We run end-of-line packing as a service in food plants, and we build our own machines. I need a robotic palletizer on a frame, with its own layer infeed and pallet place. It picks up a whole layer at once and stacks it. We'd build 40 a year and our fitters will look after them, two shifts a day. Aim for a middle-priced product: cost matters, but downtime costs us more.

A layer is 1,200 by 800 mm, up to 200 mm high and 250 kg: cans in trays of about 400 by 300 mm, or low cartons. The gripper should also take layers 1,000 mm wide, for another line later. We need three layers a minute, stacked to 1.8 m including the pallet. Layers arrive from one side at 550 mm above the floor. Empty 1,200 by 800 pallets (EN 13698-1) come from behind at 640 mm. Some sites will get a second pallet place at the same height, so it must carry a full layer out to 2.8 m from the robot's main axis.

Space is tight. Everything that stands on the floor, apart from the control cabinet and the robot's swing, must fit in 3.0 by 3.7 m, and the lot must stay under 5 tonnes. Halls run from 5 to 40 °C. There is 400 V three-phase and air at 6 bar. If either fails, the layer must not fall. Our other grippers have the ISO 9409-1 pattern with a 200 mm pitch circle, so keep that. And a fitter must be able to change any conveyor roller without moving the machine.

---

**What the layer asks of the arm**

1. **Lifted mass: 470 kg.** The layer is 250 kg, and I allow 220 kg for a head that encloses it. At two shifts a day, holding loads are set against the motors' continuous torque.

2. **Arm above the conveyor.** A pedestal beside it needs 1,030 mm for the base, 864 mm for the conveyor and 1,880 mm for the pallet station. That is 3,774 mm without gaps, over the 3.7 m limit. So the arm stands on a 1,200 mm table, and the conveyor passes between its legs with 18 mm a side. The shoulder then sits 2,243 mm above the floor, which also helps with tall stacks.

3. **Table of 200 × 200 × 10 mm S355 tube.** A1's 22.5 kNm peak puts 5.2 kN on each leg at 1,089 mm radius. Over 1.13 m that stays under 20 MPa even at the tube's corners, so stiffness governs. The 40 mm deck is faced after welding, because welding distorts the base's seat.

**Five axes, always level**

4. **Links of 1,300 and 1,050 mm, with a 300 mm wrist offset.** With 500 mm at the shoulder they reach 3,150 mm. Levelling rods would save the pitch motor but add rods and bearings along the whole arm. A driven pitch axis does the job, and a forearm roll isn't needed.

5. **Drives: servomotors with brakes and cycloidal reducers.**

| Axis | Load | Continuous torque |
|---|---|---|
| A1 | payload inertia 470 × 3.15² = 4,660 kg m² | 48 × 220 × 0.85 = 9.0 kNm |
| A2 | payload 470 × 9.81 × 2.65 = 12.2 kNm; about 19 with the arm (estimate) | 48 × 250 × 0.85 = 10.2 kNm |
| A3 | payload 470 × 9.81 × 1.35 = 6.2 kNm, plus forearm and wrist | 48 × 270 × 0.85 = 11.0 kNm |
| A5 | 470 × 9.81 × 0.3 = 1.4 kNm | 16 × 200 × 0.85 = 2.7 kNm |
| A6 | inertia only | 16 × 112 × 0.8 = 1.4 kNm |

   A2 can't hold its load alone. A hydraulic balancer takes about 14 kNm with the link arm level, leaving some 5 kNm. The bearings inside the reducers are the joints' only bearings, so their tilting ratings must be confirmed at purchase.

6. **Iron near the base, aluminium far out.** Base, column and link arm are ductile iron. Forearm and wrist are A356, because their weight loads every joint behind them. At the link arm's weakest section, through the core port nearer the elbow, 7 kN sideways at the flange acts at 1.8 m and gives about 40 MPa.

7. **Stops 2° past the ranges of A1, A2 and A3.** A5 and A6 have no hard stops and rely on the controller's limits. A1 swings 370°, more than a fixed stop allows, so its stop trails in a curved slot. Soft aluminium pads crush in a full-speed crash and are then renewed.

**Holding 250 kg from below**

8. **A roller curtain carries the layer.** Two side bars alone can't: each 50 mm cylinder gives 1,178 N at 6 bar, and at a friction of 0.4 both hold 940 N against 2,450 N. Here they only square up and steady the layer. They close from 1,024 to 774 mm, so both widths fit.

9. **One curtain, not two halves.** Halves open sooner but need a second drive train. One curtain travels 1,220 mm at 675 mm/s, so it opens in 1.8 s. Forty rollers turn on extended pins of two endless chains, which pull both ways. The drive's 100 Nm on a 44 mm radius gives 2.3 kN; dragging the layer at a friction of 0.3 would take 740 N.

10. **The head docks to load; there is no pusher.** It rises until its nose tie bar stands in a notch at the conveyor's end. Two motor rollers then lie inside its mouth. A tray's rear edge leaves the last one 88 mm short, and the closing flap pushes it home. Raised, the flap leaves 224 mm above the curtain.

11. **Acetal tracks that can grow.** A bottom track is 1,393 mm long. From 20 to 40 °C it outgrows its aluminium plate by 1,393 × 87 × 10⁻⁶ × 20 = 2.4 mm, and it has 3 mm of end gap. Wide holes on shoulder screws let it move.

**Conveyor and pallet place**

12. **Three of the 17 rollers sit behind table legs,** where no bolt can be withdrawn outward. Their spindles have spring-loaded tips instead of bolts. The frame's lips overhang the ends of all the rollers, so a roller can't be lifted out; it slides along the frame to the docking end.

13. **Two driven chains draw the pallet against two stops.** The layer's middle lies 40 mm behind the flange. The head therefore turns end for end, which centres the layer with A1 at −273° of its −275° limit.

**Leads and air**

14. A1's leads lie in a rotary drag chain of 145 mm bend radius, about ten times the thickest lead. Tool leads pass through the 60 mm hollow wrist, then run free for 2 m, so 350° of A6 twists them 175° a metre. The curtain motor's brake holds the floor shut without power. A non-return valve keeps the bars closed if the plant's air fails. The exhaust valve has two coils and a detent, so it keeps its position without current. One that springs back would vent bars and flap in a power cut, and the brakes, which stop each axis by itself, can leave the head tilted; the free rollers would then let the layer run against a slack flap. The controller lets the valve vent only while the head's photocell sees no layer. After a power cut the air therefore stays in, and as trays come out the bars could still close 13 mm a side (113 mm with a 1,000 mm layer) with 1,178 N each. Before reaching into the head, a fitter straps the flap shut and vents by the valve's hand override, between the beams; only then does he take the layer out.

**How it is made, at 40 a year**

- Base, column, link arm, forearm, wrist housing: sand-cast with cores. Patterns pay at this volume; dies don't. They need draft, core openings and stock on machined faces.
- Table and conveyor frames: sawn tube, cut plate and, for the conveyor's sides, folded sheet; welded, painted.
- Side plates: 15 mm aluminium, cut, chamfered and drilled.
- Tracks: acetal, routed from sheet or sawn from profile.
- Shafts, guide rods, guide rails: sawn bright bar.
- Tool flange, stop spool and balancer pins: turned 42CrMo4. Wrist gears: hobbed and case-hardened.
- Bought: motors, reducers, balancer, chains, bearings, cylinders, valves, conveyor rollers.
- Drum halves and sawn tube ends need deburring by hand before paint.

**Order of assembly**

1. Anchor the table, slide the conveyor under it, fit the transfer rollers, set the pallet station behind.
2. Pin and bolt the base; add drag chain, A1 reducer and trailing stop.
3. Fit column and A1 motor, then drum, link arm with the A2 drive, and balancer.
4. Fit forearm and A3 drive, then the wrist, built aside.
5. Lay the harness and fill the reducers.
6. Build the head aside, slide the curtain in from the nose and close the chains.
7. Bolt on the head and set zeros with pin gauges.

For service, motors come off from outside, and the conveyor chain's rider is set from inside.

**Check against the brief**

- 250 kg layer: met on holding torque with a 220 kg head, if the balancer gives its estimated 14 kNm; reducer tilting ratings to be confirmed, and the head to be weighed with its strengthened ears.
- Layer 1,200 mm long: met at nominal length. Back stop to flap is 1,210 mm; a stop 10.5 mm nearer would leave 1,199.5 mm and pinch a full-length layer. The 10 mm to spare allow each of four trays in a row 2.5 mm. If a braked swing throws the layer across them, it lies 10 mm off on the pallet, because the pressed bars hold 940 N and the opening curtain drags it back toward the flap with 740 N at most. The layers' tolerance in length has still to be measured.
- 800 and 1,000 mm wide, 200 mm high: met on room (774 to 1,024 mm; 224 mm). The closing flap first meets a 200 mm tray's top edge from above, so whether it pushes such a tray home is to be tested.
- Three layers a minute: to be tested. Loading takes over 4 s, opening 1.8 s and two swings about 3.5 s, which leaves some 10 s for lifting, docking and clamping.
- Stack of 1.8 m: met on reach. Clearing it needs 1,235 mm from shoulder to wrist, of 2,350 available.
- 2.8 m reach: met, 2.94 m where the head clears a full stack, which is the worst height, and 3.05 m at the first layer's height. That is the flange; the layer's middle can lie 40 mm nearer, at 2.90 m.
- Floor space: met, about 2.6 by 3.3 m of the 3.0 by 3.7 m allowed.
- Under 5 t: not shown yet. The estimate is about 4.7 t, of which the table is 1.9 t, and leaves only 6%. The pieces' weights must be added up before release, and the first machine weighed.
- Line heights of 550 and 640 mm: met, drawn at 550 and 639.7 mm; the feet adjust 15 mm each way.
- Layer held if power or air fails: to be tested, above all with a power cut in mid-swing. Whichever fails, the floor stays shut and bars and flap stay pressed. In a head left tilted toward the flap, the bars hold 940 N and the flap 135 Nm / 0.182 m = 740 N, together 1,680 N; the layer pulls that much only at 43° (250 × 9.81 × sin 43° = 1,670 N). A braked swing to the pallet throws the layer at the back stop, not at the flap. How far the brakes let the head tilt, and how long the shut-in air lasts, the test must show.
- ISO 9409-1 flange: met, with six M12 threads on the 200 mm pitch circle and a 125 mm centring bore.
- Roller change in place: met, but slow. The chain must be opened, and the rollers between the worn one and the docking end, with the two motor rollers there, come out first. As downtime costs the buyer more than price, the change has to be timed and he has to be asked whether it will do.
- 5 to 40 °C: met for the tracks' end gaps (2.4 of 3 mm). At a bottom track's outermost screws, 1,352 mm apart, growth takes 2.35 of the holes' 2.5 mm of play, and at a top rail's, 493 mm apart, 0.86 of 1 mm, so the holes of both must be widened to leave room for tolerances; the rest to be tested.
- Two-shift life: to be tested. Price: not costed. Food plants: food-grade lubricants for the gears and chains above the trays are still to be chosen.

One weak spot I don't accept: the side plates' ears may see about 150 MPa at A1's peak torque (estimate), which hard swings repeat, while 6061-T6 endures only about 97 MPa of reversed stress. A cracked ear could drop the head, so the ears must be strengthened against fatigue before release. The model doesn't have this yet. Side plates of 20 mm would still see 150 × (15 / 20)² = 84 MPa, too near the limit for ears with bolt holes, and the head box leaves no room for a doubling plate at the near front ear. To be worked out are the load on each ear, the stress at its root and holes, and a joint between ear and beam that stays well below the limit.

Two more stay open. The A2 and A3 buffers suit the drives' torque, not a full-speed crash, after which stop and buffer are renewed; the crash load on stops, pins and arm must be worked out, and larger buffers fitted if they can't bear it. Rollers at 130 mm pitch can't carry loose cans, and cartons under 260 mm long can tip between them, so the buyer must name his shortest carton.

design.py (build123d, millimetres) builds the pieces and their assembly, and ends with product, the parts list, where each made piece names the folder of its shop programs. Its other words: bodies: what moves as one, the first standing still; joins: how the copies of a body hold; joints: a tree, each at 0 in the pose drawn; loops: pins that close a linkage; couples: gears, screws, belts and cables; followers: pushed along until they touch; cables: drawn only; order: each copy with the way it comes from, and how far; show: about six seconds of the product at work; stands: false if it is held, hung or bolted down; mounted: what a wall, door or bench holds; yearly: how many are made in a year; spec: the ratings, loads, sizes and flows of such a product; drives: what moves each axis; tools: tool points with their payload. Part 1 of 6:

FILE: design.py
"""Layer palletizer: a five-axis arm on a welded table over a roller conveyor, with a roller-curtain head."""

import math
from collections import namedtuple
from functools import cache

from build123d import *


SHOULDER_OUT, SHOULDER_UP, LINK, FOREARM, WRIST_OUT, WRIST_DOWN = 500, 1045, 1300, 1050, 300, 260
A1, A2, A3, A6 = -96.7, 2.5, 108.5, 97.7
A5 = -A2 - A3
FIT = 0.06  # play of a spigot in its bore
LASER_BREAK, PLASMA_BREAK = 0.5, 1.5  # chamfers on the cut edges that a hand meets
DOWEL_L, DOWEL_OVER = {10: 20, 12: 24, 16: 60, 20: 60}, 0.015  # hardened dowels ISO 8734, ground to m6
DIAMOND_UNDER = 0.04  # over the lands of a diamond pin; it then enters a hole that lies 0.14 off
SPRING_PIN_L, SPRING_PIN_OVER = 60, 0.04  # heavy coiled spring pins ISO 8748, drawn as they sit in their holes

# Table
TABLE_W, TABLE_D, TABLE_H, DECK_T = 2080, 1300, 1200, 40
TUBE, TUBE_WALL, TUBE_R = 200, 10, 20
FOOT_W, FOOT_D, FOOT_T, FOOT_CORNER = 520, 600, 30, 28
GUSSET, GUSSET_T, RIB_T = 160, 20, 40
LEG_X, LEG_Y, LEG_L = (TABLE_W - TUBE) / 2, (TABLE_D - TUBE) / 2, TABLE_H - DECK_T - FOOT_T
JOIST_X = 260
SEAT_RING, SEAT_DEPTH, SEAT_LEAD = (395, 520), 2, 0.5  # the base's seat, faced after welding
ANCHORS = [(i * x, j * y) for x, y in ((150, 235), (205, 130)) for i in (-1, 1) for j in (-1, 1)]

# Base and cable drum
BASE_R, BASE_FLANGE, BASE_TOP, BASE_BOLT, BASE_PIN = 515, 36, 475, (458, 105), 478
WINDOW_X, WINDOW_Z, WINDOW_W, WINDOW_H = 264, 84, 210, 68
DRUM_R, DRUM_T, DRUM_Z, DRUM_H, DRUM_ARC, BAND_H, BAND_T = 428, 2, 150, 420, 179.6, 20, 3
BOX_Z = 390
# A1's leads run in a rotary drag chain, which lies on a shelf of the base
SHELF_Z, SHELF_T, DRAG_R, DRAG_W, DRAG_H, DRAG_WALL, DRAG_BEND = 180, 34, 383, 78, 44, 5, 145
DRAG_FIXED, DRAG_TURN, DRAG_MOVING = 150, 280, 265  # angles of its fixed end and its bend on the base, and of its moving end on the column
DRAG_Z = SHELF_Z + DRAG_H / 2 + DRAG_BEND

# Bought drives: radii and lengths, then the rings of screws in case and carrier (radius, thread, angles)
# Pilot and spigot centre them; last come the diamond pins that then clock them: diameter, angle in the case, radius and angle in the carrier
Reducer = namedtuple("Reducer", "flange_r flange_t body_r depth carrier_r proud spigot_d spigot_l case_ring carrier_ring sunk pinion_r dowels")
MAIN = Reducer(280, 45, 232, 120, 195, 8, 180, 16, (256, 16, [11.25 + 22.5 * k for k in range(16)]), (125, 20, [90 * k + a for k in range(4) for a in (-18, 0, 18)]), 10, 28, (12, 180, 160, 45))
ELBOW = Reducer(200, 75, 160, 80, 135, 4, 120, 16, (180, 12, [15 * k for k in range(24)]), (100, 16, [24 * k for k in range(15)]), 30, 28, (12, 187.5, 118, 12))
PITCH = Reducer(120, 30, 95, 65, 80, 2, 70, 14, (108, 8, [15 + 30 * k for k in range(12)]), (56, 10, [24 * k for k in range(15)]), 10, 18, (10, 180, 70, 12))
HOLLOW = Reducer(128, 42, 102, 40, 86, 2, 90, 6, (117, 8, [10 + 30 * k for k in range(12)]), (74, 10, [22.5 + 45 * k for k in range(8)]), 12, 43, (10, 205, 74, 0))
Motor = namedtuple("Motor", "side length flange_t spigot_d pitch_d screw shaft_d shaft_l key_w")
LARGE, SMALL, HEAD_MOTOR = Motor(190, 320, 18, 180, 215, 12, 38, 58, 10), Motor(140, 222, 12, 110, 145, 8, 24, 50, 8), Motor(112, 160, 10, 95, 115, 8, 19, 40, 6)
RATIO = {"A1": 220, "A2": 250, "A3": 270, "A5": 200, "A6": 28, "curtain": 20}
STANDSTILL, EFFICIENCY = {"Large": 48, "Small": 16, "Curtain": 7}, 0.85  # motor torques in Nm

# Zero gauges: at these angles a pin gauge passes through a hole in one link into a hole in the next
MASTERED, GAUGE_D, LONG_GAUGE_D, GAUGE_DEPTH = {"A1": -90, "A2": -90, "A3": 135, "A5": -90, "A6": 90}, 8, 12, 12
SHOULDER_GAUGE, ELBOW_GAUGE = 167, 37.5  # angles; radial, through a stop into the reducer's rim
KNUCKLE_GAUGE, FLANGE_GAUGE = (102, -30), (108, 125)  # radius and angle; axial, into the reducer's face

# Rotating column
COLUMN_WALL, COLUMN_FLOOR, BARREL_R, COLUMN_LEFT = 22, 27, 228, -62
COLUMN_FOOT = BASE_TOP + MAIN.flange_t + MAIN.proud
A1_SEAT, A2_SEAT = COLUMN_FOOT + COLUMN_FLOOR, COLUMN_LEFT + COLUMN_FLOOR
DISC_R, DISC_Z, WELL_R, SEAT_R = 440, 574, 175, 143
CHEEK_R, CHEEK_APEX = 1170, (265, 340, 665)
RECESS, RECESS_R, RECESS_BEVEL = (496, 1050), 180, 12
HARNESS_AT, HARNESS_D = DRAG_MOVING - 16, 90
TAIL, TAIL_LEFT, TAIL_RIGHT, TAIL_WIDTH = (-520, 830), -345, 45, 205
LUG, BALANCER_Y, PIN_FLANGE, PIN_FLANGE_T, PIN_SEAT = (-42, 196), -385, 100, 12, 70
PIN_D, EYE_BORE, EYE_BALL, BALL_W, EYE_W = 60, 90, 80, 44, 36  # spherical bearing ISO 12240-1 GE 60

# Link arm; rows: x, y0, y1, half height, corner radius
HUB_FACE = COLUMN_LEFT - MAIN.proud - MAIN.flange_t
HUB_BACK, HEAD_FACE, HEAD_BACK, HEAD_WALL, HEAD_R = -345, -204, -310, 32, 195
LINK_ROWS = [(110, -336, -150, 232, 50), (330, -342, -160, 205, 55), (560, -342, -176, 178, 55), (800, -334, -194, 162, 50), (1030, -318, -208, 162, 42), (1250, -303, -212, 168, 36)]
LINK_WALL, LINK_PORTS, LINK_PORT_D = 18, (430, 850), 116

# Forearm; rows: x, y0, ridge y, y1, half height
ELBOW_FACE, A3_SEAT = HEAD_FACE + ELBOW.proud + ELBOW.flange_t, 110
FOREARM_ROWS = [(-10, -58, 8, 88, 224), (200, -82, -8, 104, 204), (420, -106, -34, 76, 166), (640, -138, -62, 26, 132), (860, -166, -96, -12, 114), (1040, -176, -124, -86, 110)]
FOREARM_WALL, FOREARM_PORTS = 16, (430, 720)
EXTRA_PADS = [(-84, 8, 236), (305, -22, 196)]  # for extra equipment; the middles of their faces
PAD_RIB = [(-92, 231, 20, 9), (-156, 180, 12, 4), (-172, 144, 9, 4)]  # behind the upper pad; rows: x, top, half widths at foot and crest
KNUCKLE_FACE, KNUCKLE_BACK, KNUCKLE_R, KNUCKLE_WALL = -80, -192, 116, 24
BRACKET_X, BRACKET_Y, SADDLES = 256, -100, ((580, -138), (850, -176))
HOSE_D, CONDUIT_D = 54, 32

# Hard stops of A1 to A3, met OVERRUN degrees past the controller's range
A1_MIDDLE, A1_SWING, A2_RANGE, A3_RANGE, OVERRUN, STOP_T, BUFFER_L = -90, 185, (-130, 20), (0, 155), 2, 40, 32
TRAIL_AT, TRAIL_ARC, TRAIL_R, TRAIL_T, TRAIL_NECK, TRAIL_HEAD, TYRE_D, TYRE_H, TRAIL_LUG = 112.5, 61, 310, 20, 40, 56, 66, 21, 10
CRUSH_ARC, CRUSH_W, CRUSH_T, CRUSH_GAP = 20, 64, 20, 3
SHOULDER_DOG, SHOULDER_STOP_R, ELBOW_RING, ELBOW_STOP_R = (-10, 30), 306, (-30, 114), 225
TRAIL_Z, TRAIL_TRAVEL = BASE_TOP + MAIN.flange_t, A1_SWING + OVERRUN - 180 + TRAIL_LUG / 2 + CRUSH_ARC + math.degrees(math.asin(TYRE_D / 2 / TRAIL_R))

# Wrist
WRIST_FACE, A5_SEAT = KNUCKLE_FACE + PITCH.proud + PITCH.flange_t, 62
WRIST_TOP, WRIST_WAIST, WRIST_BOTTOM, A6_SEAT, WRIST_R = -103, -128, -196, -74, 140
MODULE, PINION_TEETH, GEAR_TEETH, GEAR_Z, GEAR_W, BACKLASH, A6_BEARING = 2, 24, 96, -142, 16, 0.12, 70
GEAR_CENTRES = MODULE * (PINION_TEETH + GEAR_TEETH) / 2
A6_MOTOR = (WRIST_OUT + GEAR_CENTRES * math.cos(math.radians(A6_BEARING)), GEAR_CENTRES * math.sin(math.radians(A6_BEARING)))
FLANGE_D, FLANGE_T, FLANGE_PCD, CENTRING_D, CENTRING_H, PASSAGE = 250, 20, 200, 125, 8, 60  # ISO 9409-1-200-6-M12

# Layer head, measured from the middle of the flange
PLATE_X, PLATE_Y, PLATE_T, PLATE_TOP, PLATE_BOTTOM = 802, 560, 15, -100, -500
PLATE_OUT = PLATE_Y + PLATE_T
ADAPTER_T, ADAPTER_D, BEAM, BEAM_X, BEAM_PORT = 20, 460, 80, 188, 22
SHAFT, SHAFT_D, BEND, BEND_R = (657, -183), 30, (698, -398), 72
# Double-pitch chain ISO 1275 210B on double-cut sprockets
CHAIN_PITCH, CHAIN_ROLLER, CHAIN_PIN, CHAIN_DEPTH = 31.75, 10.16, 5.08, 14.7
CHAIN_INSIDE, CHAIN_INNER, CHAIN_OUTER, CHAIN_OVER_PINS, PIN_REACH = 9.65, 13.28, 16.7, 19.6, 25
CHAIN_Y, CHAIN_LINKS, SPROCKET_TEETH, TOOTH_W = 543, 114, 17, 9
SPROCKET_R = CHAIN_PITCH / 2 / math.sin(2 * math.pi / SPROCKET_TEETH)
TAKE_UP, TAKE_UP_R, TAKE_UP_TRAVEL, IDLER_OFF, IDLER_R = (-76, -185.5), 50, 20, 97, 36  # its travel takes up 1 % of the chain
TRACK_T, TRACK_W, TRACK_OUT, TRACK_IN, TRACK_SCREW_OFF, LEDGE_W = 25, 30, CHAIN_DEPTH / 2, 8, 21, 45
ROLLERS, ROLLER_D, ROLLER_WALL, ROLLER_L, CURTAIN_TAIL = 40, 25, 1.2, 1064, -540
CURTAIN_Z, CURTAIN_TRAVEL = BEND[1] - BEND_R, (-110, 1220)
CURTAIN_SHUT, CURTAIN_OPEN = -95, 1125  # shut, it lies under the whole layer, from the back stop to the flap; open, its tail has passed the flap
TIE, TIE_D, BACK_STOP = (783, -481), 25, (-662.5, -424)  # 1210 from the back stop to the flap, for layers 1200 long
WINDOWS, WINDOW_TOP, WINDOW_BOTTOM = ((-582, -27), (10, 382)), -231, -331
CHAIN_PORTS = ((-24, -460), (14, -460))
FLAP, FLAP_R, FLAP_SLOT, FLAP_SWING, BLADE_X, FLAP_Y = (475, -258), 112, (-60, 22), 72, 560, 514
PUSHER, GUIDE_X, BAR_Y, BAR_T, BAR_TRAVEL = (-14, -396), 274, 472, 20, (-60, 65)  # the bars close from 1024 to 774, on layers 1000 or 800 wide
WORM_CENTRES, GEARBOX_Y, TORQUE_PIN = 63, -PLATE_OUT - 48, (-SHAFT[0], -322)
SENSORS, MAGNET_LINKS = (497, 625), (56, 60)  # the chain's two magnets stand at the front switches with the curtain shut, and at the rear ones with it open

# Conveyor
BED_X, BED_Y, BED_BOTTOM, BED_TOP, BED_T, BED_LIP, RAIL_INSET = (-1085, 1152), 432, 418, 574, 4, 26, 14  # a lane of 811, for layers 800 wide, and 18 of room at each leg
BED_MIDDLE, BED_L = sum(BED_X) / 2, BED_X[1] - BED_X[0]
BED_ROLLERS, BED_ROLLER_Z, BED_ROLLER_R = [16 + 130 * k for k in range(-8, 9)], 510, 40
SPRUNG_ROLLERS, TIP_FLATS = [x for x in BED_ROLLERS if abs(abs(x) - LEG_X) < TUBE / 2], 11  # behind the legs, spring-loaded spindles come out from inside
BOLTED_ROLLERS = [x for x in BED_ROLLERS if x not in SPRUNG_ROLLERS]
TRESTLES, STAND_Z, BRACE_Z, BED_MOTOR, BED_MOTOR_Y, BED_FOOT_Y, TIE_FOOT_Y = (-480, 380, 722), 90, 157, (1118, 340), 102, 390, (-60, 100)
FOOT_THREAD = (44, STAND_Z + 18)  # each foot screws 15 in and out
BED_CHAIN_Y, BED_CHAIN_T, BED_WHEEL_R, RIDER, RIDER_R, RIDER_W, RIDER_SLOT = 415, 10.5, 30, (993, 442), 20, 24, (980, 1060)  # 372 links; the slot takes up 1 %
# The head docks at the left end, flap up and curtain shut: it comes in low and rises until its nose tie bar stands in the notch of two cheeks.
# Their two motor rollers then lie inside its mouth, level with the curtain, and drive the last row under the flap
DOCK_TIE, DOCK_PLAY, DOCK_RISE, TRANSFER_R, TRANSFER_T = -1105, 7.5, 50, 25, 6
BED_LEVEL = BED_ROLLER_Z + BED_ROLLER_R
TRANSFER_ROLLERS = [(DOCK_TIE - x, BED_LEVEL - TRANSFER_R) for x in (45, 135)]
FEED_X, FEED_Y, FEED_Z, FEED_FRONT, STRIP_X, STRIP_T = (-410, 610), (645, 2325), 550, 531, 20, 15
PALLET, PALLET_STOP = (1200, 800, 144), 1160  # EN 13698-1; against its stops it leaves the head 100 of room behind the table
FEED_PITCH, FEED_TEETH, FEED_LINKS, FEED_SHAFT_Y = 15.875, 13, 236, 600  # ISO 606 10B
FEED_R, FEED_CENTRES = FEED_PITCH / 2 / math.sin(math.pi / FEED_TEETH), (FEED_LINKS - FEED_TEETH) * FEED_PITCH / 2
FEED_SHAFT_Z = FEED_Z + 60 + STRIP_T + CHAIN_DEPTH / 2 - FEED_R

# Screws: coarse pitch, clearance hole, head diameter, key
THREAD = {3: (0.5, 3.4, 5.5, 2.5), 4: (0.7, 4.5, 7, 3), 5: (0.8, 5.5, 8.5, 4), 6: (1, 6.6, 10, 5), 8: (1.25, 9, 13, 6), 10: (1.5, 11, 16, 8),
          12: (1.75, 13.5, 18, 10), 16: (2, 17.5, 24, 14), 20: (2.5, 22, 30, 17), 24: (3, 26, 36, 19)}

# ---------------------------------------------------------------- features

CUT, BOTH = Mode.SUBTRACT, (-1, 1)
FACING = {"+Z": Rot(0, 0, 0), "-Z": Rot(180, 0, 0), "+Y": Rot(-90, 0, 0), "-Y": Rot(90, 0, 0), "+X": Rot(0, 90, 0), "-X": Rot(0, -90, 0)}
Holes = namedtuple("Holes", "places d depth kind through pitch sink", defaults=("drill", True, 0, None))


def at(x=0, y=0, z=0, way="+Z"):
    """A place whose own z axis points that way."""
    return Pos(x, y, z) * FACING[way]


ALONG_Y, ALONG_X, FLIP = at(way="+Y"), at(way="+X"), Rot(0, 180, 0)


def ring(place, radius, angles):
    return [place * Rot(0, 0, a) * Pos(radius, 0) for a in angles]


def corners(place, w, h):
    return [place * Pos(i * w / 2, j * h / 2) for i in BOTH for j in BOTH]


def raised(places, height):
    return [p * Pos(0, 0, height) for p in places]


def polar(radius, angle, centre=(0, 0)):
    return centre[0] + radius * math.cos(math.radians(angle)), centre[1] + radius * math.sin(math.radians(angle))


def clear(places, screw, depth, sink=None):
    """Clearance holes; sink is a counterbore (diameter, depth) or a countersink (diameter,)."""
    return Holes(places, THREAD[screw][1], depth, sink=sink)


def tapped(places, screw, depth, through=False, pitch=None):
    return Holes(places, screw, depth, "tap", through, pitch or THREAD[screw][0])


def reamed(places, d, depth, tight=False, through=True):
    """Holes for dowels: tight ones hold them, the others slide over them."""
    return Holes(places, d - 0.02 if tight else d + 0.03, depth, "ream", through)


def gauge(places, d=GAUGE_D):
    """The blind hole in which a pin gauge ends."""
    return reamed(places, d, GAUGE_DEPTH, through=False)


def radial(radius, angles, z=STOP_T / 2, place=Pos()):
    return [place * Rot(0, 0, a) * at(radius, 0, z, "+X") for a in angles]


def outline(points):
    """A polygon; a third number rounds that corner."""
    turn = sum(a[0] * b[1] - a[1] * b[0] for a, b in zip(points, points[1:] + points[:1]))
    with BuildSketch() as sketch:
        Polygon(*[p[:2] for p in (points if turn > 0 else points[::-1])], align=None)
        for x, y, radius in (p for p in points if len(p) > 2):
            fillet(sketch.vertices().sort_by_distance((x, y, 0))[0], radius)
    return sketch.sketch


def turned(points, place=Pos(), mode=Mode.ADD):
    """Revolves a half section (radius, height) about the z axis of place."""
    revolve(place * Rot(90, 0, 0) * outline(points), Axis.Z.located(place), mode=mode)


def disc(d, z0, z1, *places, mode=Mode.ADD):
    with Locations(raised(places or [Pos()], (z0 + z1) / 2)):
        Cylinder(d / 2, abs(z1 - z0), mode=mode)


def sleeve(d, bore, z0, z1, place=Pos(), mode=Mode.ADD):
    turned([(bore / 2, z0), (d / 2, z0), (d / 2, z1), (bore / 2, z1)], place, mode)


def block(x0, x1, y0, y1, z0, z1, mode=Mode.ADD):
    with Locations(((x0 + x1) / 2, (y0 + y1) / 2, (z0 + z1) / 2)):
        Box(abs(x1 - x0), abs(y1 - y0), abs(z1 - z0), mode=mode)


def hexagon(flats, z0, z1, place=Pos(), mode=Mode.ADD):
    extrude(place * Pos(0, 0, z0) * outline([polar(flats / math.sqrt(3), 60 * k) for k in range(6)]), z1 - z0, mode=mode)


def seat(d, depth, place, lead=1):
    """A machined bore with its lead-in."""
    turned([(0, 0), (d / 2 + lead, 0), (d / 2, -lead), (d / 2, -depth), (0, -depth)], place, CUT)


def drill(*sets):
    for h in sets:
        if h.kind == "ream" and not h.through:  # it ends in the drill's point
            for place in h.places:
                turned([(0, 1), (h.d / 2, 1), (h.d / 2, -h.depth), (0, -h.depth - 0.3 * h.d)], place, CUT)
            continue
        disc(h.d, -h.depth - h.through, 1, *h.places, mode=CUT)
        if h.kind == "tap" and not h.through:
            disc(round(h.d - h.pitch + 0.01, 1), -h.depth - 3 * h.pitch, 0, *h.places, mode=CUT)
        if h.sink and len(h.sink) == 2:
            disc(h.sink[0], -h.sink[1], 1, *h.places, mode=CUT)
        elif h.sink:
            with Locations(h.places):
                Cone(h.d / 2, h.sink[0] / 2, (h.sink[0] - h.d) / 2, align=(Align.CENTER, Align.CENTER, Align.MAX), mode=CUT)


def plate(sketch, thickness, *holes, top=0, bottom=0):
    """top and bottom chamfer the cut edges of that face."""
    with BuildPart() as part:
        extrude(sketch, thickness, dir=(0, 0, 1))
        for end, size in ((-1, top), (0, bottom)):
            if size:
                chamfer(part.faces().sort_by(Axis.Z)[end].edges(), size)
        drill(*holes)
    return part.part


def box_tube(w, h, wall, r, length):
    with BuildPart() as part:
        with BuildSketch():
            RectangleRounded(w, h, r)
            RectangleRounded(w - 2 * wall, h - 2 * wall, r - wall, mode=CUT)
        extrude(amount=length)
    return part.part


def round_bar(d, length, *holes):
    with BuildPart() as part:
        disc(d, 0, length)
        drill(*holes)
    return part.part


def flat_bar(w, h, length, *holes):
    with BuildSketch() as sketch:
        Rectangle(w, h)
    return plate(sketch.sketch, length, *holes)


def lathe_part(section, *holes):
    with BuildPart() as part:
        turned(section)
        drill(*holes)
    return part.part


def end_threads(length, screw, depth):
    return tapped([at(z=length), at(way="-Z")], screw, depth)


def case_ring(size, place):
    return ring(place, size.case_ring[0], size.case_ring[2])


def carrier_ring(size, place):
    return ring(place, size.carrier_ring[0], size.carrier_ring[2])


def case_dowel(size, face):
    """Its hole in the face that carries a reducer's case."""
    d, angle, _, _ = size.dowels
    return reamed(ring(face, size.case_ring[0], [angle]), d, d + 2, True, False)


def carrier_dowel(size, face):
    """Its hole in the face that looks at a reducer's carrier."""
    d, _, radius, angle = size.dowels
    return reamed(ring(face, radius, [-angle]), d, d + 2, True, False)


def motor_ring(size, place):
    return ring(place, size.pitch_d / 2, (45, 135, 225, 315))


# ---------------------------------------------------------------- table

LEG_TUBE = (TUBE, TUBE, TUBE_WALL, TUBE_R, LEG_L)
LONG_BEAM_TUBE = (TUBE, TUBE, TUBE_WALL, TUBE_R, TABLE_W - 2 * TUBE)
CROSS_BEAM_TUBE = (TUBE, TUBE, TUBE_WALL, TUBE_R, TABLE_D - 2 * TUBE)
BASE_BOLTS = [Rot(0, 0, 90 * k) * Pos(BASE_BOLT[0], side * BASE_BOLT[1]) for k in range(4) for side in BOTH]
BASE_PINS = [Pos(side * BASE_PIN, 0) for side in BOTH]
EARTH_SCREW = at(-260, 590, DECK_T)
SEAT_T = DECK_T - SEAT_DEPTH
DECK_HOLES = [tapped([EARTH_SCREW], 8, 16), tapped(raised(BASE_BOLTS, SEAT_T), 24, SEAT_T, True), reamed(raised(BASE_PINS, SEAT_T), 20, SEAT_T, True)]
DECK_TIES = clear(corners(at(z=DECK_T), 200, 500), 6, DECK_T)  # for the fixture, then as drains under the base


def make_leg():
    return box_tube(*LEG_TUBE)


def make_long_beam():
    return box_tube(*LONG_BEAM_TUBE)


def make_cross_beam():
    return box_tube(*CROSS_BEAM_TUBE)


def deck_blank():
    with BuildSketch() as sketch:
        RectangleRounded(TABLE_W, TABLE_D, 12)
    return sketch.sketch


def make_deck():
    inner, outer = SEAT_RING
    with BuildPart() as part:
        add(plate(deck_blank(), DECK_T, *DECK_HOLES, DECK_TIES, top=PLASMA_BREAK, bottom=PLASMA_BREAK))
        turned([(inner, DECK_T), (inner, SEAT_T), (outer, SEAT_T), (outer, DECK_T - SEAT_LEAD), (outer + SEAT_LEAD, DECK_T)], mode=CUT)
    return part.part


FOOT_HOLES = [clear([at(x, y, FOOT_T) for x, y in ANCHORS], 20, FOOT_T)]


def foot_plate_blank():
    with BuildSketch() as sketch:
        Rectangle(FOOT_W, FOOT_D)
        chamfer(sketch.vertices(), FOOT_CORNER)
    return sketch.sketch


def make_foot_plate():
    return plate(foot_plate_blank(), FOOT_T, *FOOT_HOLES, top=PLASMA_BREAK)


def gusset_blank():
    """The root corner is clipped to clear the seam behind it."""
    return outline([(12, 0), (GUSSET, 0), (GUSSET, 24), (24, GUSSET), (0, GUSSET), (0, 12)])


def make_gusset():
    return plate(gusset_blank(), GUSSET_T)


def make_foot_rib():
    return plate(gusset_blank(), RIB_T)


# ---------------------------------------------------------------- base and drum
# A casting is its skin less its room; stock thickens the faces that are machined.

DRUM_SCREW_Z, DRUM_ANGLES = 15, (-75, 0, 75)
BASE_TIES = clear(ring(at(z=SHELF_Z), 360, (45, 135, 225, 315)), 6, SHELF_T)  # for the fixture, then as drains
DRAG_SCREWS = [Rot(0, 0, DRAG_FIXED - 4) * at(DRAG_R + side * 28, 0, SHELF_Z) for side in BOTH]
BASE_HOLES = [
    clear(raised(BASE_BOLTS, BASE_FLANGE), 24, BASE_FLANGE, (48, 2)),
    reamed([p * at(way="-Z") for p in BASE_PINS], 20, BASE_FLANGE),
    case_dowel(MAIN, at(z=BASE_TOP)),
    tapped(case_ring(MAIN, at(z=BASE_TOP)), 16, 30),
    tapped(DRAG_SCREWS, 6, 14),
    tapped([Rot(0, 0, half + a) * at(DRUM_R, 0, DRUM_Z + DRUM_SCREW_Z, "+X") for half in (-90, 90) for a in DRUM_ANGLES], 6, 14),
]


def base_skin(stock=0):
    with BuildPart() as part:
        turned([(0, -stock), (BASE_R + stock / 18, -stock), (BASE_R - 2, BASE_FLANGE, 8), (492, BASE_FLANGE, 10), (436 - stock * 56 / 114, DRUM_Z + stock),
                (DRUM_R + stock * 1.2, DRUM_Z + stock), (DRUM_R + stock * 0.9, SHELF_Z), (322, SHELF_Z, 20), (298, 310, 60), (284 - stock * 14 / 165, BASE_TOP + stock), (0, BASE_TOP + stock)], Rot(0, 0, 45))
        with BuildSketch(Plane.XY.offset(BASE_FLANGE)):  # pockets for the anchor bolts
            with PolarLocations(533, 4):
                RectangleRounded(200, 290, 24)
        extrude(amount=160, taper=-1.2, mode=CUT)
    return part.part


def base_room(stock=0):
    with BuildPart() as part:
        turned([(0, -10), (408, -10), (402, SHELF_Z - SHELF_T, 24), (296, SHELF_Z - SHELF_T, 45), (274, 296, 70), (265, 395, 10), (MAIN.body_r + 4, 422), (MAIN.body_r + 4, 440), (MAIN.body_r - 4, 450), (MAIN.body_r - 4, BASE_TOP + 10), (0, BASE_TOP + 10)], Rot(0, 0, 90))
        with BuildSketch(Plane.XZ):  # fork pockets
            with Locations((-WINDOW_X, WINDOW_Z), (WINDOW_X, WINDOW_Z)):
                RectangleRounded(WINDOW_W, WINDOW_H, 24)
        extrude(amount=BASE_R + 15, both=True)
    return part.part


def make_base():
    with BuildPart() as part:
        add(base_skin())
        add(base_room(), mode=CUT)
        seat(2 * MAIN.body_r, 32, at(z=BASE_TOP))
        drill(*BASE_HOLES, BASE_TIES)
    return part.part


BASE_BOX_SCREWS = [Rot(0, 0, a) * at(DRUM_R + DRUM_T, 0, BOX_Z - DRUM_Z + z, "+X") for a in (-16, 16) for z in (-80, 80)]
DRUM_PORT = 110


def shell(radius, thickness, height):
    revolve(Rot(0, 0, -DRUM_ARC / 2) * Rot(90, 0, 0) * outline([(radius, 0), (radius + thickness, 0), (radius + thickness, height), (radius, height)]), Axis.Z, DRUM_ARC)


def make_front_drum():
    with BuildPart() as part:
        shell(DRUM_R, DRUM_T, DRUM_H)
        drill(clear([Rot(0, 0, a) * at(DRUM_R + DRUM_T, 0, DRUM_SCREW_Z, "+X") for a in DRUM_ANGLES], 6, DRUM_T))
    return part.part


def make_rear_drum():
    with BuildPart() as part:
        add(make_front_drum())
        disc(DRUM_PORT, -15, 15, at(DRUM_R, 0, BOX_Z - DRUM_Z, "+X"), mode=CUT)
        drill(clear(BASE_BOX_SCREWS, 6, DRUM_T))
    return part.part


def make_drum_band():
    with BuildPart() as part:
        shell(DRUM_R + DRUM_T, BAND_T, BAND_H)
    return part.part


# ---------------------------------------------------------------- rotating column

A1_MOTOR, A2_MOTOR = at(z=A1_SEAT), at(SHOULDER_OUT, A2_SEAT, SHOULDER_UP, "+Y") * Rot(0, 0, 180)
TAIL_AXIS, TAIL_PAD, TAIL_BOSS = at(TAIL[0], 0, TAIL[1], "+Y"), at(TAIL[0], TAIL_RIGHT, TAIL[1], "+Y"), at(TAIL[0], TAIL_LEFT, TAIL[1], "-Y")
BLOCK_SEAT, STOP_PLANE = at(305, -98, 668, "-Y"), at(SHOULDER_OUT, -72, SHOULDER_UP, "-Y")
STOP_ANGLES, STOP_PINS, STOP_SCREWS = (-A2_RANGE[1] - OVERRUN - SHOULDER_DOG[1], -A2_RANGE[0] + OVERRUN - SHOULDER_DOG[0]), (40, 60), (46.5, 53.5)
STOP_PADS, PAD_PINS, PAD_SCREWS = (ring(STOP_PLANE, SHOULDER_STOP_R, [tip + side * a for side, tip in zip(BOTH, STOP_ANGLES) for a in angles]) for angles in ([sum(STOP_PINS) / 2], STOP_PINS, STOP_SCREWS))
PIN_SCREWS, PIN_FILLET = ring(Pos(), 41, range(12, 360, 60)), 3
A1_FACE, A2_FACE = at(z=COLUMN_FOOT, way="-Z"), at(SHOULDER_OUT, COLUMN_LEFT, SHOULDER_UP, "-Y")
DISC_CLAMP = at(130, -368, 586) * Rot(0, 0, 90)
HARNESS_HOLE = polar(DRAG_R, HARNESS_AT)
DRIVER, DRIVER_R, DRIVER_D, DRIVER_T, DRIVER_SEATS = Rot(0, 0, DRAG_MOVING + 3), 388, 56, 12, (573, 587)  # spot faces under and on the disc
DRIVER_SCREWS = [Pos(DRIVER_R, side * 18) for side in BOTH]
LUG_AT, CRUSH_Z = TRAIL_AT - A1_MIDDLE - 180, TRAIL_Z + TRAIL_T + CRUSH_GAP  # the lug drives A1's trailing stop
CRUSH_SEATS = [Rot(0, 0, LUG_AT + side * (TRAIL_LUG + CRUSH_ARC) / 2) * at(z=CRUSH_Z + CRUSH_T, way="-Z") for side in BOTH]
CRUSH_SCREWS = ring(Pos(), TRAIL_R, (-5, 5))
DISC_TIES = clear(ring(at(z=600), 400, (115, 150, 225, 320)), 6, 34)  # for the fixture, then as drains
COLUMN_HOLES = [
    clear([DISC_CLAMP * at(x, 0, -17, "-Z") for x in (-22, 22)], 8, 17, (16, 6)),
    *[holes for face in (A1_FACE, A2_FACE) for holes in (clear(carrier_ring(MAIN, face), 20, COLUMN_FLOOR), tapped(motor_ring(LARGE, face), 12, COLUMN_FLOOR, True))],
    tapped([TAIL_BOSS * p for p in PIN_SCREWS], 8, 16),
    reamed(ring(at(z=600), MAIN.case_ring[0], [MAIN.dowels[1] - MASTERED["A1"]]), MAIN.dowels[0], 40),  # A1's gauge drops into the case's dowel hole
    tapped(corners(TAIL_PAD, 70, 50), 5, 12),
    tapped([BLOCK_SEAT * Pos(0, z) for z in (-22, 22)], 10, 18),
    tapped(PAD_SCREWS, 16, 40, True),
    Holes(PAD_PINS, 20, 40),
    tapped([pad * p for pad in CRUSH_SEATS for p in CRUSH_SCREWS], 8, 16),
    clear([DRIVER * p for p in raised(DRIVER_SCREWS, DRIVER_SEATS[1])], 8, DRIVER_SEATS[1] - DRIVER_SEATS[0]),
]
COLUMN_DOWELS = [carrier_dowel(MAIN, A1_FACE), carrier_dowel(MAIN, A2_FACE)]


def column_side(inset):
    """The column seen along the shoulder axis: a barrel on a leaning foot."""
    front, top, rear = (polar(BARREL_R - inset, a, (SHOULDER_OUT, SHOULDER_UP)) for a in (-40, 45, 130))
    toe, heel = polar(480, 230, front), polar(950, 220, rear)
    with BuildSketch() as sketch:
        with BuildLine():
            ThreePointArc(front, top, rear)
            Polyline(rear, heel, (heel[0], toe[1]), toe, front)
        make_face()
    return sketch.sketch


def column_body(inset, left):
    with BuildPart() as part:
        loft([Plane.XZ.offset(-y) * column_side(inset + y / 48) for y in (0, 380)], ruled=True)
        with Locations(Pos(CHEEK_APEX[0], CHEEK_APEX[1] - CHEEK_R, CHEEK_APEX[2]) * Rot(0, 0, -90)):
            Sphere(CHEEK_R - inset, mode=Mode.INTERSECT)
        fillet(part.faces().filter_by(GeomType.SPHERE).edges().filter_by_position(Axis.Z, 640, 1400), 30 - inset)
        loft([Plane.XZ.offset(-y) * column_side(inset - y / 48) for y in (0, left)], ruled=True)
        split(bisect_by=Plane.XY.offset(DISC_Z + 6 + inset * 1.3))
    return part.part


def column_tail(inset):
    """A closed box that carries the balancer's pull of up to 82 kN into the hub."""
    side = outline([(-50, 584), (-90, 812), (TAIL[0] - 25, TAIL[1] + 135, 85), (TAIL[0] - 155, TAIL[1] - 5, 85), (-370, 584)])
    with BuildPart() as part:
        with BuildSketch(Plane.XZ) as sketch:
            add(side)
            if inset:
                offset(amount=-inset, kind=Kind.INTERSECTION)
        extrude(sketch.sketch, TAIL_WIDTH - inset, dir=(0, -1, 0), taper=1.5)
        if not inset:
            extrude(sketch.sketch, COLUMN_WALL, dir=(0, 1, 0), taper=3)
    return part.part


@cache
def column_skin(stock=0):
    with BuildPart() as part:
        add(column_body(0, COLUMN_LEFT + 4))
        turned([(0, -8), (214, -8), (212 - stock / 4, stock), (0, stock)], at(SHOULDER_OUT, COLUMN_LEFT, SHOULDER_UP, "-Y"))
        turned([(0, COLUMN_FOOT - stock), (222, COLUMN_FOOT - stock), (222, 562, 12), (DISC_R, DISC_Z, 4), (DISC_R, 586, 5), (150, 604), (0, 604)], Rot(0, 0, 20))
        add(column_tail(0))
        turned([(0, TAIL_LEFT - stock), (54 - stock / 15, TAIL_LEFT - stock), (72, -260), (78, 0), (75 - stock / 15, TAIL_RIGHT + stock), (0, TAIL_RIGHT + stock)], TAIL_AXIS)
        fillet(part.edges(Select.NEW), 8)
        turned([(0, -45), (50, -45), (44 - stock / 7.5, stock), (0, stock)], BLOCK_SEAT)
        for pad in STOP_PADS:
            with BuildSketch(pad * at(2, 0, -18)):
                RectangleRounded(54, 160, 20)
            extrude(amount=18 + stock, taper=5)
        for z, half, arc in ((CRUSH_Z + CRUSH_T, CRUSH_W / 2 + 2, TRAIL_LUG / 2 + CRUSH_ARC), (CRUSH_Z, CRUSH_W / 2, TRAIL_LUG / 2)):  # the crush pads' seat, and the lug between them
            extrude(Pos(0, 0, z) * sector(TRAIL_R - half, TRAIL_R + half, LUG_AT - arc, LUG_AT + arc), DISC_Z - z, dir=(0, 0, 1))
    return part.part


def recess_rim():
    """The plane in which the recess meets the domed cheek."""
    way = Vector(RECESS[0] - CHEEK_APEX[0], 0, RECESS[1] - CHEEK_APEX[2])
    near, far = (CHEEK_APEX[1] - CHEEK_R + math.sqrt(CHEEK_R ** 2 - (way.length + side * RECESS_R) ** 2) for side in BOTH)
    slope = (near - far) / (2 * RECESS_R)
    return Plane((RECESS[0], (near + far) / 2, RECESS[1]), x_dir=way.normalized() - Vector(0, slope, 0), z_dir=way.normalized() * slope + Vector(0, 1, 0))


@cache
def column_room():
    rim = recess_rim()
    with BuildPart() as part:
        add(column_tail(COLUMN_WALL))
        disc(148, TAIL_LEFT, 10, TAIL_AXIS, mode=CUT)
        add(column_body(COLUMN_WALL, A2_SEAT + 3))
        turned([(0, A1_SEAT + 3), (WELL_R - 10, A1_SEAT + 3, 12), (WELL_R + 10, 1200), (0, 1200)], Rot(0, 0, -90))
        disc(2 * RECESS_R, 20, 400, at(RECESS[0], 0, RECESS[1], "+Y"))
        for grow in (-3, RECESS_BEVEL + 5):  # its bevelled mouth
            with BuildSketch(Pos(0, grow - RECESS_BEVEL, 0) * rim.location):
                Ellipse((RECESS_R + grow) / rim.z_dir.Y, RECESS_R + grow)
        loft()
        turned([(0, TAIL_LEFT - 10), (PIN_D / 2 - 4, TAIL_LEFT - 10), (PIN_D / 2 - 4, TAIL_LEFT + 85), (42, TAIL_LEFT + 110), (54, 22, 10), (32, 24), (32, TAIL_RIGHT + 10), (0, TAIL_RIGHT + 10)], TAIL_AXIS)
        turned([(0, -30), (21, -30, 10), (29, -75), (0, -75)], BLOCK_SEAT)  # the foot block's boss is cored out
    return part.part


def make_column():
    with BuildPart() as part:
        add(column_skin())
        add(column_room(), mode=CUT)
        for motor in (A1_MOTOR, A2_MOTOR):
            disc(2 * SEAT_R, 0, 5, motor, mode=CUT)
            seat(LARGE.spigot_d, COLUMN_FLOOR + 1, motor * at(z=-COLUMN_FLOOR, way="-Z"))
            seat(LARGE.spigot_d, 2, motor)
        disc(HARNESS_D, 555, 610, Pos(*HARNESS_HOLE), mode=CUT)
        disc(96, 0, 20, DISC_CLAMP, mode=CUT)
        for side, z in zip(BOTH, DRIVER_SEATS):
            disc(DRIVER_D + 2, z, z + side * 8, DRIVER * Pos(DRIVER_R, 0), mode=CUT)
        seat(PIN_D, PIN_SEAT + 2, TAIL_BOSS, PIN_FILLET)
        drill(*COLUMN_HOLES, *COLUMN_DOWELS, DISC_TIES)
    return part.part


FOOT_BLOCK_T, SLEEVE = 40, (14, 11, 16)
FOOT_BLOCK_HOLES = [Holes([at(0, z, FOOT_BLOCK_T) for z in (-22, 22)], SLEEVE[0], FOOT_BLOCK_T, sink=(18, FOOT_BLOCK_T - SLEEVE[2]))]


def foot_block_blank():
    return outline([(-25, -62, 6), (75, -62, 14), (85, 0, 60), (40, 52, 14), (-25, 52, 6)])


def make_foot_block():
    return plate(foot_block_blank(), FOOT_BLOCK_T, *FOOT_BLOCK_HOLES)


def sector(inner, outer, start, end):
    with BuildSketch() as sketch:
        with BuildLine():
            for radius in (inner, outer):
                CenterArc((0, 0), radius, start, end - start)
            for angle in (start, end):
                Line(polar(inner, angle), polar(outer, angle))
        make_face()
    return sketch.sketch


def drag_loop(inset):
    """The drag chain's two runs round the base and the bend between them."""
    inner, outer, half = DRAG_R - DRAG_W / 2 + inset, DRAG_R + DRAG_W / 2 - inset, DRAG_H / 2 - inset
    with BuildPart() as part:
        extrude(Pos(0, 0, DRAG_Z) * Rot(0, 0, DRAG_TURN) * (Plane.YZ * sector(DRAG_BEND - half, DRAG_BEND + half, -90, 90)), DRUM_R, dir=polar(1, DRAG_TURN))
        sleeve(2 * outer, 2 * inner, 0, DISC_Z, mode=Mode.INTERSECT)
        for side, start in zip(BOTH, (DRAG_FIXED, DRAG_MOVING + A1)):
            extrude(Pos(0, 0, DRAG_Z + side * DRAG_BEND - half) * sector(inner, outer, start, DRAG_TURN), 2 * half, dir=(0, 0, 1))
    return part.part


def make_drag_chain():
    """Stops in its links set the bend's radius and carry the upper run."""
    with BuildPart() as part:
        add(drag_loop(0))
        add(drag_loop(DRAG_WALL), mode=CUT)
        extrude(Pos(0, 0, SHELF_Z) * sector(DRAG_R - DRAG_W / 2, DRAG_R + DRAG_W / 2, DRAG_FIXED - 6, DRAG_FIXED), DRAG_WALL, dir=(0, 0, 1))
        drill(clear(raised(DRAG_SCREWS, DRAG_WALL), 6, DRAG_WALL))
    return part.part


DRIVER_THREADS = [tapped(raised(DRIVER_SCREWS, DRIVER_SEATS[0]), 8, DRIVER_T, True)]


def make_drag_driver():
    """It hangs under the column's disc; its fork holds the drag chain's last link."""
    inner, outer, top = DRAG_R - DRAG_W / 2 - 0.2, DRAG_R + DRAG_W / 2 + 0.2, DRAG_Z + DRAG_BEND + DRAG_H / 2 + 0.2
    fork = outline([(inner, top), (inner, top - 30), (inner - 3, top - 30), (inner - 3, top + 3), (outer + 3, top + 3), (outer + 3, top - 30), (outer, top - 30), (outer, top)])
    with BuildPart() as part:
        revolve(Rot(0, 0, -3) * Rot(90, 0, 0) * fork, Axis.Z, 6)
        block(DRIVER_R - 25, DRIVER_R + 25, -6, 6, top + 3, DRIVER_SEATS[0])
        disc(DRIVER_D, DRIVER_SEATS[0] - DRIVER_T, DRIVER_SEATS[0], Pos(DRIVER_R, 0))
        drill(*DRIVER_THREADS)
    return part.part


# A1 turns more than once round, so its stop trails: a pad on either side of the column's lug pushes a spool to the end of a slot.
# A crash at full speed and reach (8 kJ) upsets the soft pad by 40 mm at 260 kN; pad and tyre are then renewed
TRAIL_ANGLES = [a for a in MAIN.case_ring[2] if abs(a - TRAIL_AT) < TRAIL_ARC]
TRAIL_SCREWS, TRAIL_PINS = (ring(Pos(), MAIN.case_ring[0], angles) for angles in ([a - TRAIL_AT for a in TRAIL_ANGLES], (-45, 0, 45)))
STOP_TRACK_HOLES = [clear(raised(TRAIL_SCREWS, TRAIL_T), 16, TRAIL_T), Holes(raised(TRAIL_PINS, TRAIL_T), 20, TRAIL_T)]
SPOOL_L, SPOOL_WASHER_T, SPOOL_STUB, NECK_FILLET = TRAIL_T + 0.5, 12, 24, 2
STUB_END, STUB_THREAD_END = -SPOOL_L - 38, -SPOOL_L - SPOOL_WASHER_T / 2
STOP_SPOOL = [(0, STUB_END), (SPOOL_STUB / 2 - 2, STUB_END), (SPOOL_STUB / 2, STUB_END + 2), (SPOOL_STUB / 2, -SPOOL_L), (TRAIL_NECK / 2 - 1, -SPOOL_L), (TRAIL_NECK / 2, 1 - SPOOL_L),
              (TRAIL_NECK / 2, 0, NECK_FILLET), (TRAIL_HEAD / 2, 0), (TRAIL_HEAD / 2, TYRE_H - 1), (TRAIL_HEAD / 2 - 1, TYRE_H), (0, TYRE_H)]
CRUSH_SINK = 9
CRUSH_PAD_HOLES = [clear(raised(CRUSH_SCREWS, CRUSH_T), 8, CRUSH_T, (15, CRUSH_SINK))]


def stop_track_blank():
    with BuildSketch() as sketch:
        for outer, arc in ((MAIN.flange_r, TRAIL_ARC), (TRAIL_R + 40, TRAIL_ARC - 8)):  # its ends are cut back to let the drag chain's driver by
            add(sector(MAIN.case_ring[0] - 24, outer, -arc, arc))
        with BuildLine(mode=Mode.PRIVATE) as way:
            CenterArc((0, 0), TRAIL_R, -TRAIL_TRAVEL, 2 * TRAIL_TRAVEL)
        SlotArc(way.edge(), TRAIL_NECK + 0.6, mode=CUT)
    return sketch.sketch


def make_stop_track():
    with BuildPart() as part:
        extrude(stop_track_blank(), TRAIL_T, dir=(0, 0, 1))
        chamfer(part.faces().sort_by(Axis.Z)[-1].inner_wires()[0].edges(), NECK_FILLET)
        drill(*STOP_TRACK_HOLES)
    return part.part


def make_stop_spool():
    return lathe_part(STOP_SPOOL)


def washer_blank(d, screw=16):
    with BuildSketch() as sketch:
        Circle(d / 2)
        Circle(THREAD[screw][1] / 2, mode=CUT)
    return sketch.sketch


def make_spool_washer():
    return plate(washer_blank(TRAIL_HEAD, SPOOL_STUB), SPOOL_WASHER_T)


def crush_pad_blank():
    return sector(TRAIL_R - CRUSH_W / 2, TRAIL_R + CRUSH_W / 2, -CRUSH_ARC / 2, CRUSH_ARC / 2)


def make_crush_pad():
    return plate(crush_pad_blank(), CRUSH_T, *CRUSH_PAD_HOLES)


def buffered(*shapes):
    """A stop that runs clockwise from its buffer, whose tip lies on the x axis."""
    with BuildSketch() as sketch:
        add(list(shapes))
        with Locations((0, -BUFFER_L)):
            Rectangle(400, 2 * BUFFER_L, align=(Align.MIN, Align.MIN), mode=CUT)
    return sketch.sketch


# Pins take the blow, and the screws only hold on: dowels in the dogs, and in the stops spring pins, which give where holes are off
SHOULDER_BUFFER, STOP_RADII, DOG_H, DOG_DOWEL_DEPTH = at(SHOULDER_STOP_R, -BUFFER_L, STOP_T / 2, "+Y"), (284, 354), 47, 20
SHOULDER_DOG_SCREWS, SHOULDER_DOG_DOWELS = (0, 22.5), (5.5, 17)
SHOULDER_STOP_HOLES = [clear(ring(at(z=STOP_T), SHOULDER_STOP_R, [-a for a in STOP_SCREWS]), 16, STOP_T), tapped([SHOULDER_BUFFER], 10, 18),
                       Holes(ring(at(z=STOP_T), SHOULDER_STOP_R, [-a for a in STOP_PINS]), 20, STOP_T),
                       reamed(radial(STOP_RADII[1], [STOP_ANGLES[1] - SHOULDER_GAUGE]), GAUGE_D, STOP_RADII[1] - STOP_RADII[0])]
SHOULDER_DOG_HOLES = [clear(radial(MAIN.flange_r + DOG_H, SHOULDER_DOG_SCREWS), 16, DOG_H), reamed(radial(MAIN.flange_r + DOG_H, SHOULDER_DOG_DOWELS), 16, DOG_H, True)]


def shoulder_stop_blank():
    return buffered(sector(*STOP_RADII, -STOP_PINS[-1] - 5, 0))


def make_shoulder_stop():
    return plate(shoulder_stop_blank(), STOP_T, *SHOULDER_STOP_HOLES)


def shoulder_dog_blank():
    return sector(MAIN.flange_r, MAIN.flange_r + DOG_H, *SHOULDER_DOG)


def make_shoulder_dog():
    return plate(shoulder_dog_blank(), STOP_T, *SHOULDER_DOG_HOLES)


# ---------------------------------------------------------------- link arm

LUG_SEAT, HOSE_PORT, HEAD_BOSS = at(LUG[0], HUB_BACK, LUG[1], "-Y"), at(LINK_PORTS[0], -338, 0, "-Y"), at(LINK + HEAD_R - 12, -258, 0, "+X")
RING_SEAT, RING_R, RING_END, RING_BOLT_R, RING_SCREWS, RING_PINS = at(LINK, HEAD_FACE, 0, "+Y"), 240, 104, 222, range(-13, 88, 20), (-23, 97)
LINK_TIES = clear([at(x, -160, z, "+Y") for x in LINK_PORTS for z in (-42, 42)], 6, 60)  # for the fixture, then for cable ties
LINK_HOLES = [
    tapped(case_ring(MAIN, at(y=HUB_FACE, way="+Y")), 16, 30),
    clear(carrier_ring(ELBOW, at(LINK, HEAD_FACE, 0, "+Y")), 16, HEAD_WALL),
    Holes([at(0, -208, 312, "+Y")], 20, 48),
    tapped(ring(RING_SEAT, RING_BOLT_R, [-a for a in RING_SCREWS]), 12, 24, True),
    Holes(ring(RING_SEAT, RING_BOLT_R, [-a for a in RING_PINS]), 16, 24),
    tapped([LUG_SEAT * p for p in PIN_SCREWS], 8, 16),
]
LINK_DOWELS = [case_dowel(MAIN, at(y=HUB_FACE, way="+Y")), carrier_dowel(ELBOW, RING_SEAT)]

def link_section(x, y0, y1, half, radius, wall=0):
    y0, y1, half, radius = y0 + wall, y1 - wall, half - wall, radius - wall
    return Plane.YZ.offset(x) * outline([(y0, 0, 300), (y0 + 8, -half, radius), (y1 - 8, -half, radius), (y1, 0, 300), (y1 - 8, half, radius), (y0 + 8, half, radius)])


def ring_flange(section):
    """The sector of the elbow head that carries the stop; its upper end falls straight to the head, with draft."""
    with BuildPart() as part:
        revolve(RING_SEAT * Rot(0, 0, -ELBOW_RING[1]) * Rot(90, 0, 0) * outline(section), Axis.Z.located(RING_SEAT), ELBOW_RING[1] - ELBOW_RING[0])
        split(bisect_by=Plane(ring(RING_SEAT, RING_R, [-RING_END])[0].position, z_dir=(1, 0, -0.05)))
    return part.part


@cache
def link_skin(stock=0):
    with BuildPart() as part:
        loft([link_section(*row) for row in LINK_ROWS])
        turned([(0, HUB_FACE + stock), (MAIN.flange_r, HUB_FACE + stock), (MAIN.flange_r, -255, 120), (250 - stock / 3, HUB_BACK - stock), (0, HUB_BACK - stock)], ALONG_Y * Rot(0, 0, 180))
        fillet(part.edges(Select.NEW), 8)
        turned([(0, HEAD_FACE + stock), (HEAD_R, HEAD_FACE + stock), (HEAD_R, -260, 60), (188, HEAD_BACK + 12, 18), (172 - stock * 4 / 3, HEAD_BACK - stock), (0, HEAD_BACK - stock)], at(LINK, way="+Y"))
        fillet(part.edges(Select.NEW), 4)
        add(ring_flange([(180, stock), (RING_R, stock), (RING_R, -21, 6), (180, -27)]))
        with BuildSketch(Plane.XZ.offset(208)):  # lifting eye
            add(outline([(-30, 270), (30, 270), (22, 335, 20), (-22, 335, 20)]))
        extrude(amount=48)
        with Locations(HEAD_BOSS.position):
            Sphere(24)
    return part.part


@cache
def link_room():
    with BuildPart() as part:
        loft([link_section(*row, LINK_WALL) for row in LINK_ROWS[:-1] + [(1200, -316, -224, 110, 30)]])
        turned([(0, -270), (246, -270, 14), (228, -322, 20), (0, -322)], ALONG_Y * Rot(0, 0, 180))
        turned([(0, HUB_FACE), (258, HUB_FACE), (258, -270, 20), (0, -270)], ALONG_Y * Rot(0, 0, 180), CUT)
        disc(PIN_FLANGE + 4, -80, 0, LUG_SEAT, mode=CUT)
        disc(PIN_D - 8, -76, 10, LUG_SEAT)
        turned([(0, HEAD_FACE - HEAD_WALL - 3), (146, HEAD_FACE - HEAD_WALL - 3, 2), (152, HEAD_BACK - 10), (0, HEAD_BACK - 10)], at(LINK, way="+Y"))
        disc(110, -360, -290, *[at(x, way="+Y") for x in LINK_PORTS])
        turned([(0, HUB_FACE + 10), (MAIN.body_r - 4, HUB_FACE + 10), (MAIN.body_r - 4, HUB_FACE - 25), (MAIN.body_r + 4, HUB_FACE - 35), (MAIN.body_r + 4, -246, 8), (0, -246)], ALONG_Y)
        turned([(0, -280), (130, -280), (138, HUB_BACK - 10), (0, HUB_BACK - 10)], ALONG_Y * Rot(0, 0, 180))
    return part.part


def make_link_arm():
    with BuildPart() as part:
        add(link_skin())
        add(link_room(), mode=CUT)
        seat(2 * MAIN.body_r, 32, at(y=HUB_FACE, way="+Y"))
        seat(ELBOW.spigot_d, ELBOW.spigot_l + 1, at(LINK, HEAD_FACE, 0, "+Y"))
        disc(236, 0, 5, at(LINK, HEAD_FACE - HEAD_WALL, 0, "-Y"), mode=CUT)
        disc(506, 0, 30, at(y=HUB_BACK, way="-Y"), mode=CUT)
        disc(380, 0, 30, at(LINK, HEAD_BACK, 0, "-Y"), mode=CUT)
        seat(PIN_D, PIN_SEAT + 2, LUG_SEAT, PIN_FILLET)
        disc(LINK_PORT_D + 18, 0, 10, HOSE_PORT, mode=CUT)
        seat(LINK_PORT_D, 22, HOSE_PORT)
        drill(*LINK_HOLES, *LINK_DOWELS, LINK_TIES)
    return part.part


# The pin is pressed in and screwed down by its flange; its washer clamps the bearing's inner ring against the collar
PIN_COLLAR, PIN_WASHER = HUB_BACK - BALANCER_Y - BALL_W / 2, (70, 8)
PIN_END, PIN_SEAT_R, JOURNAL_R = PIN_COLLAR + BALL_W - 0.5, PIN_D / 2 + 0.025, PIN_D / 2 - 0.01
BALANCER_PIN = [(0, -PIN_SEAT), (PIN_D / 2 - 1, -PIN_SEAT), (PIN_SEAT_R, 2 - PIN_SEAT), (PIN_SEAT_R, 0, PIN_FILLET), (PIN_FLANGE / 2, 0), (PIN_FLANGE / 2, PIN_FLANGE_T), (34, PIN_FLANGE_T), (34, PIN_COLLAR),
                (JOURNAL_R, PIN_COLLAR, 1), (JOURNAL_R, PIN_END - 1), (PIN_D / 2 - 1, PIN_END), (0, PIN_END)]
BALANCER_PIN_HOLES = [tapped([at(z=PIN_END)], 16, 28), clear(raised(PIN_SCREWS, PIN_FLANGE_T), 8, PIN_FLANGE_T)]


def make_balancer_pin():
    return lathe_part(BALANCER_PIN, *BALANCER_PIN_HOLES)


def make_pin_washer():
    return plate(washer_blank(PIN_WASHER[0]), PIN_WASHER[1])


# ---------------------------------------------------------------- forearm

A3_MOTOR, BRACKET_SEAT = at(y=A3_SEAT, way="+Y") * Rot(0, 0, 90), at(BRACKET_X, BRACKET_Y, 0, "-Y")
BRACKET_SCREWS, SADDLE_SEATS = [Pos(x, 0) for x in (-18, 18)], [at(x, y, 0, "-Y") for x, y in SADDLES]
FOREARM_TIES = clear([at(x, y, z, "+Y") for x, y in zip(FOREARM_PORTS, (78, 14)) for z in (-24, 24)], 6, 30)  # for the fixture
ELBOW_FILLER = at(-140, 94, 0, "+Y")
EXTRA_LEAN, SPOT_D, SPOT_H = 42.5, 14, 8  # two parallel threads for extra equipment
EXTRA_SPOTS = [at(-10, -43, 217), at(10, -53, 212)]
EXTRA_SEATS = [Rot(0, -EXTRA_LEAN, 0) * p for p in EXTRA_SPOTS]
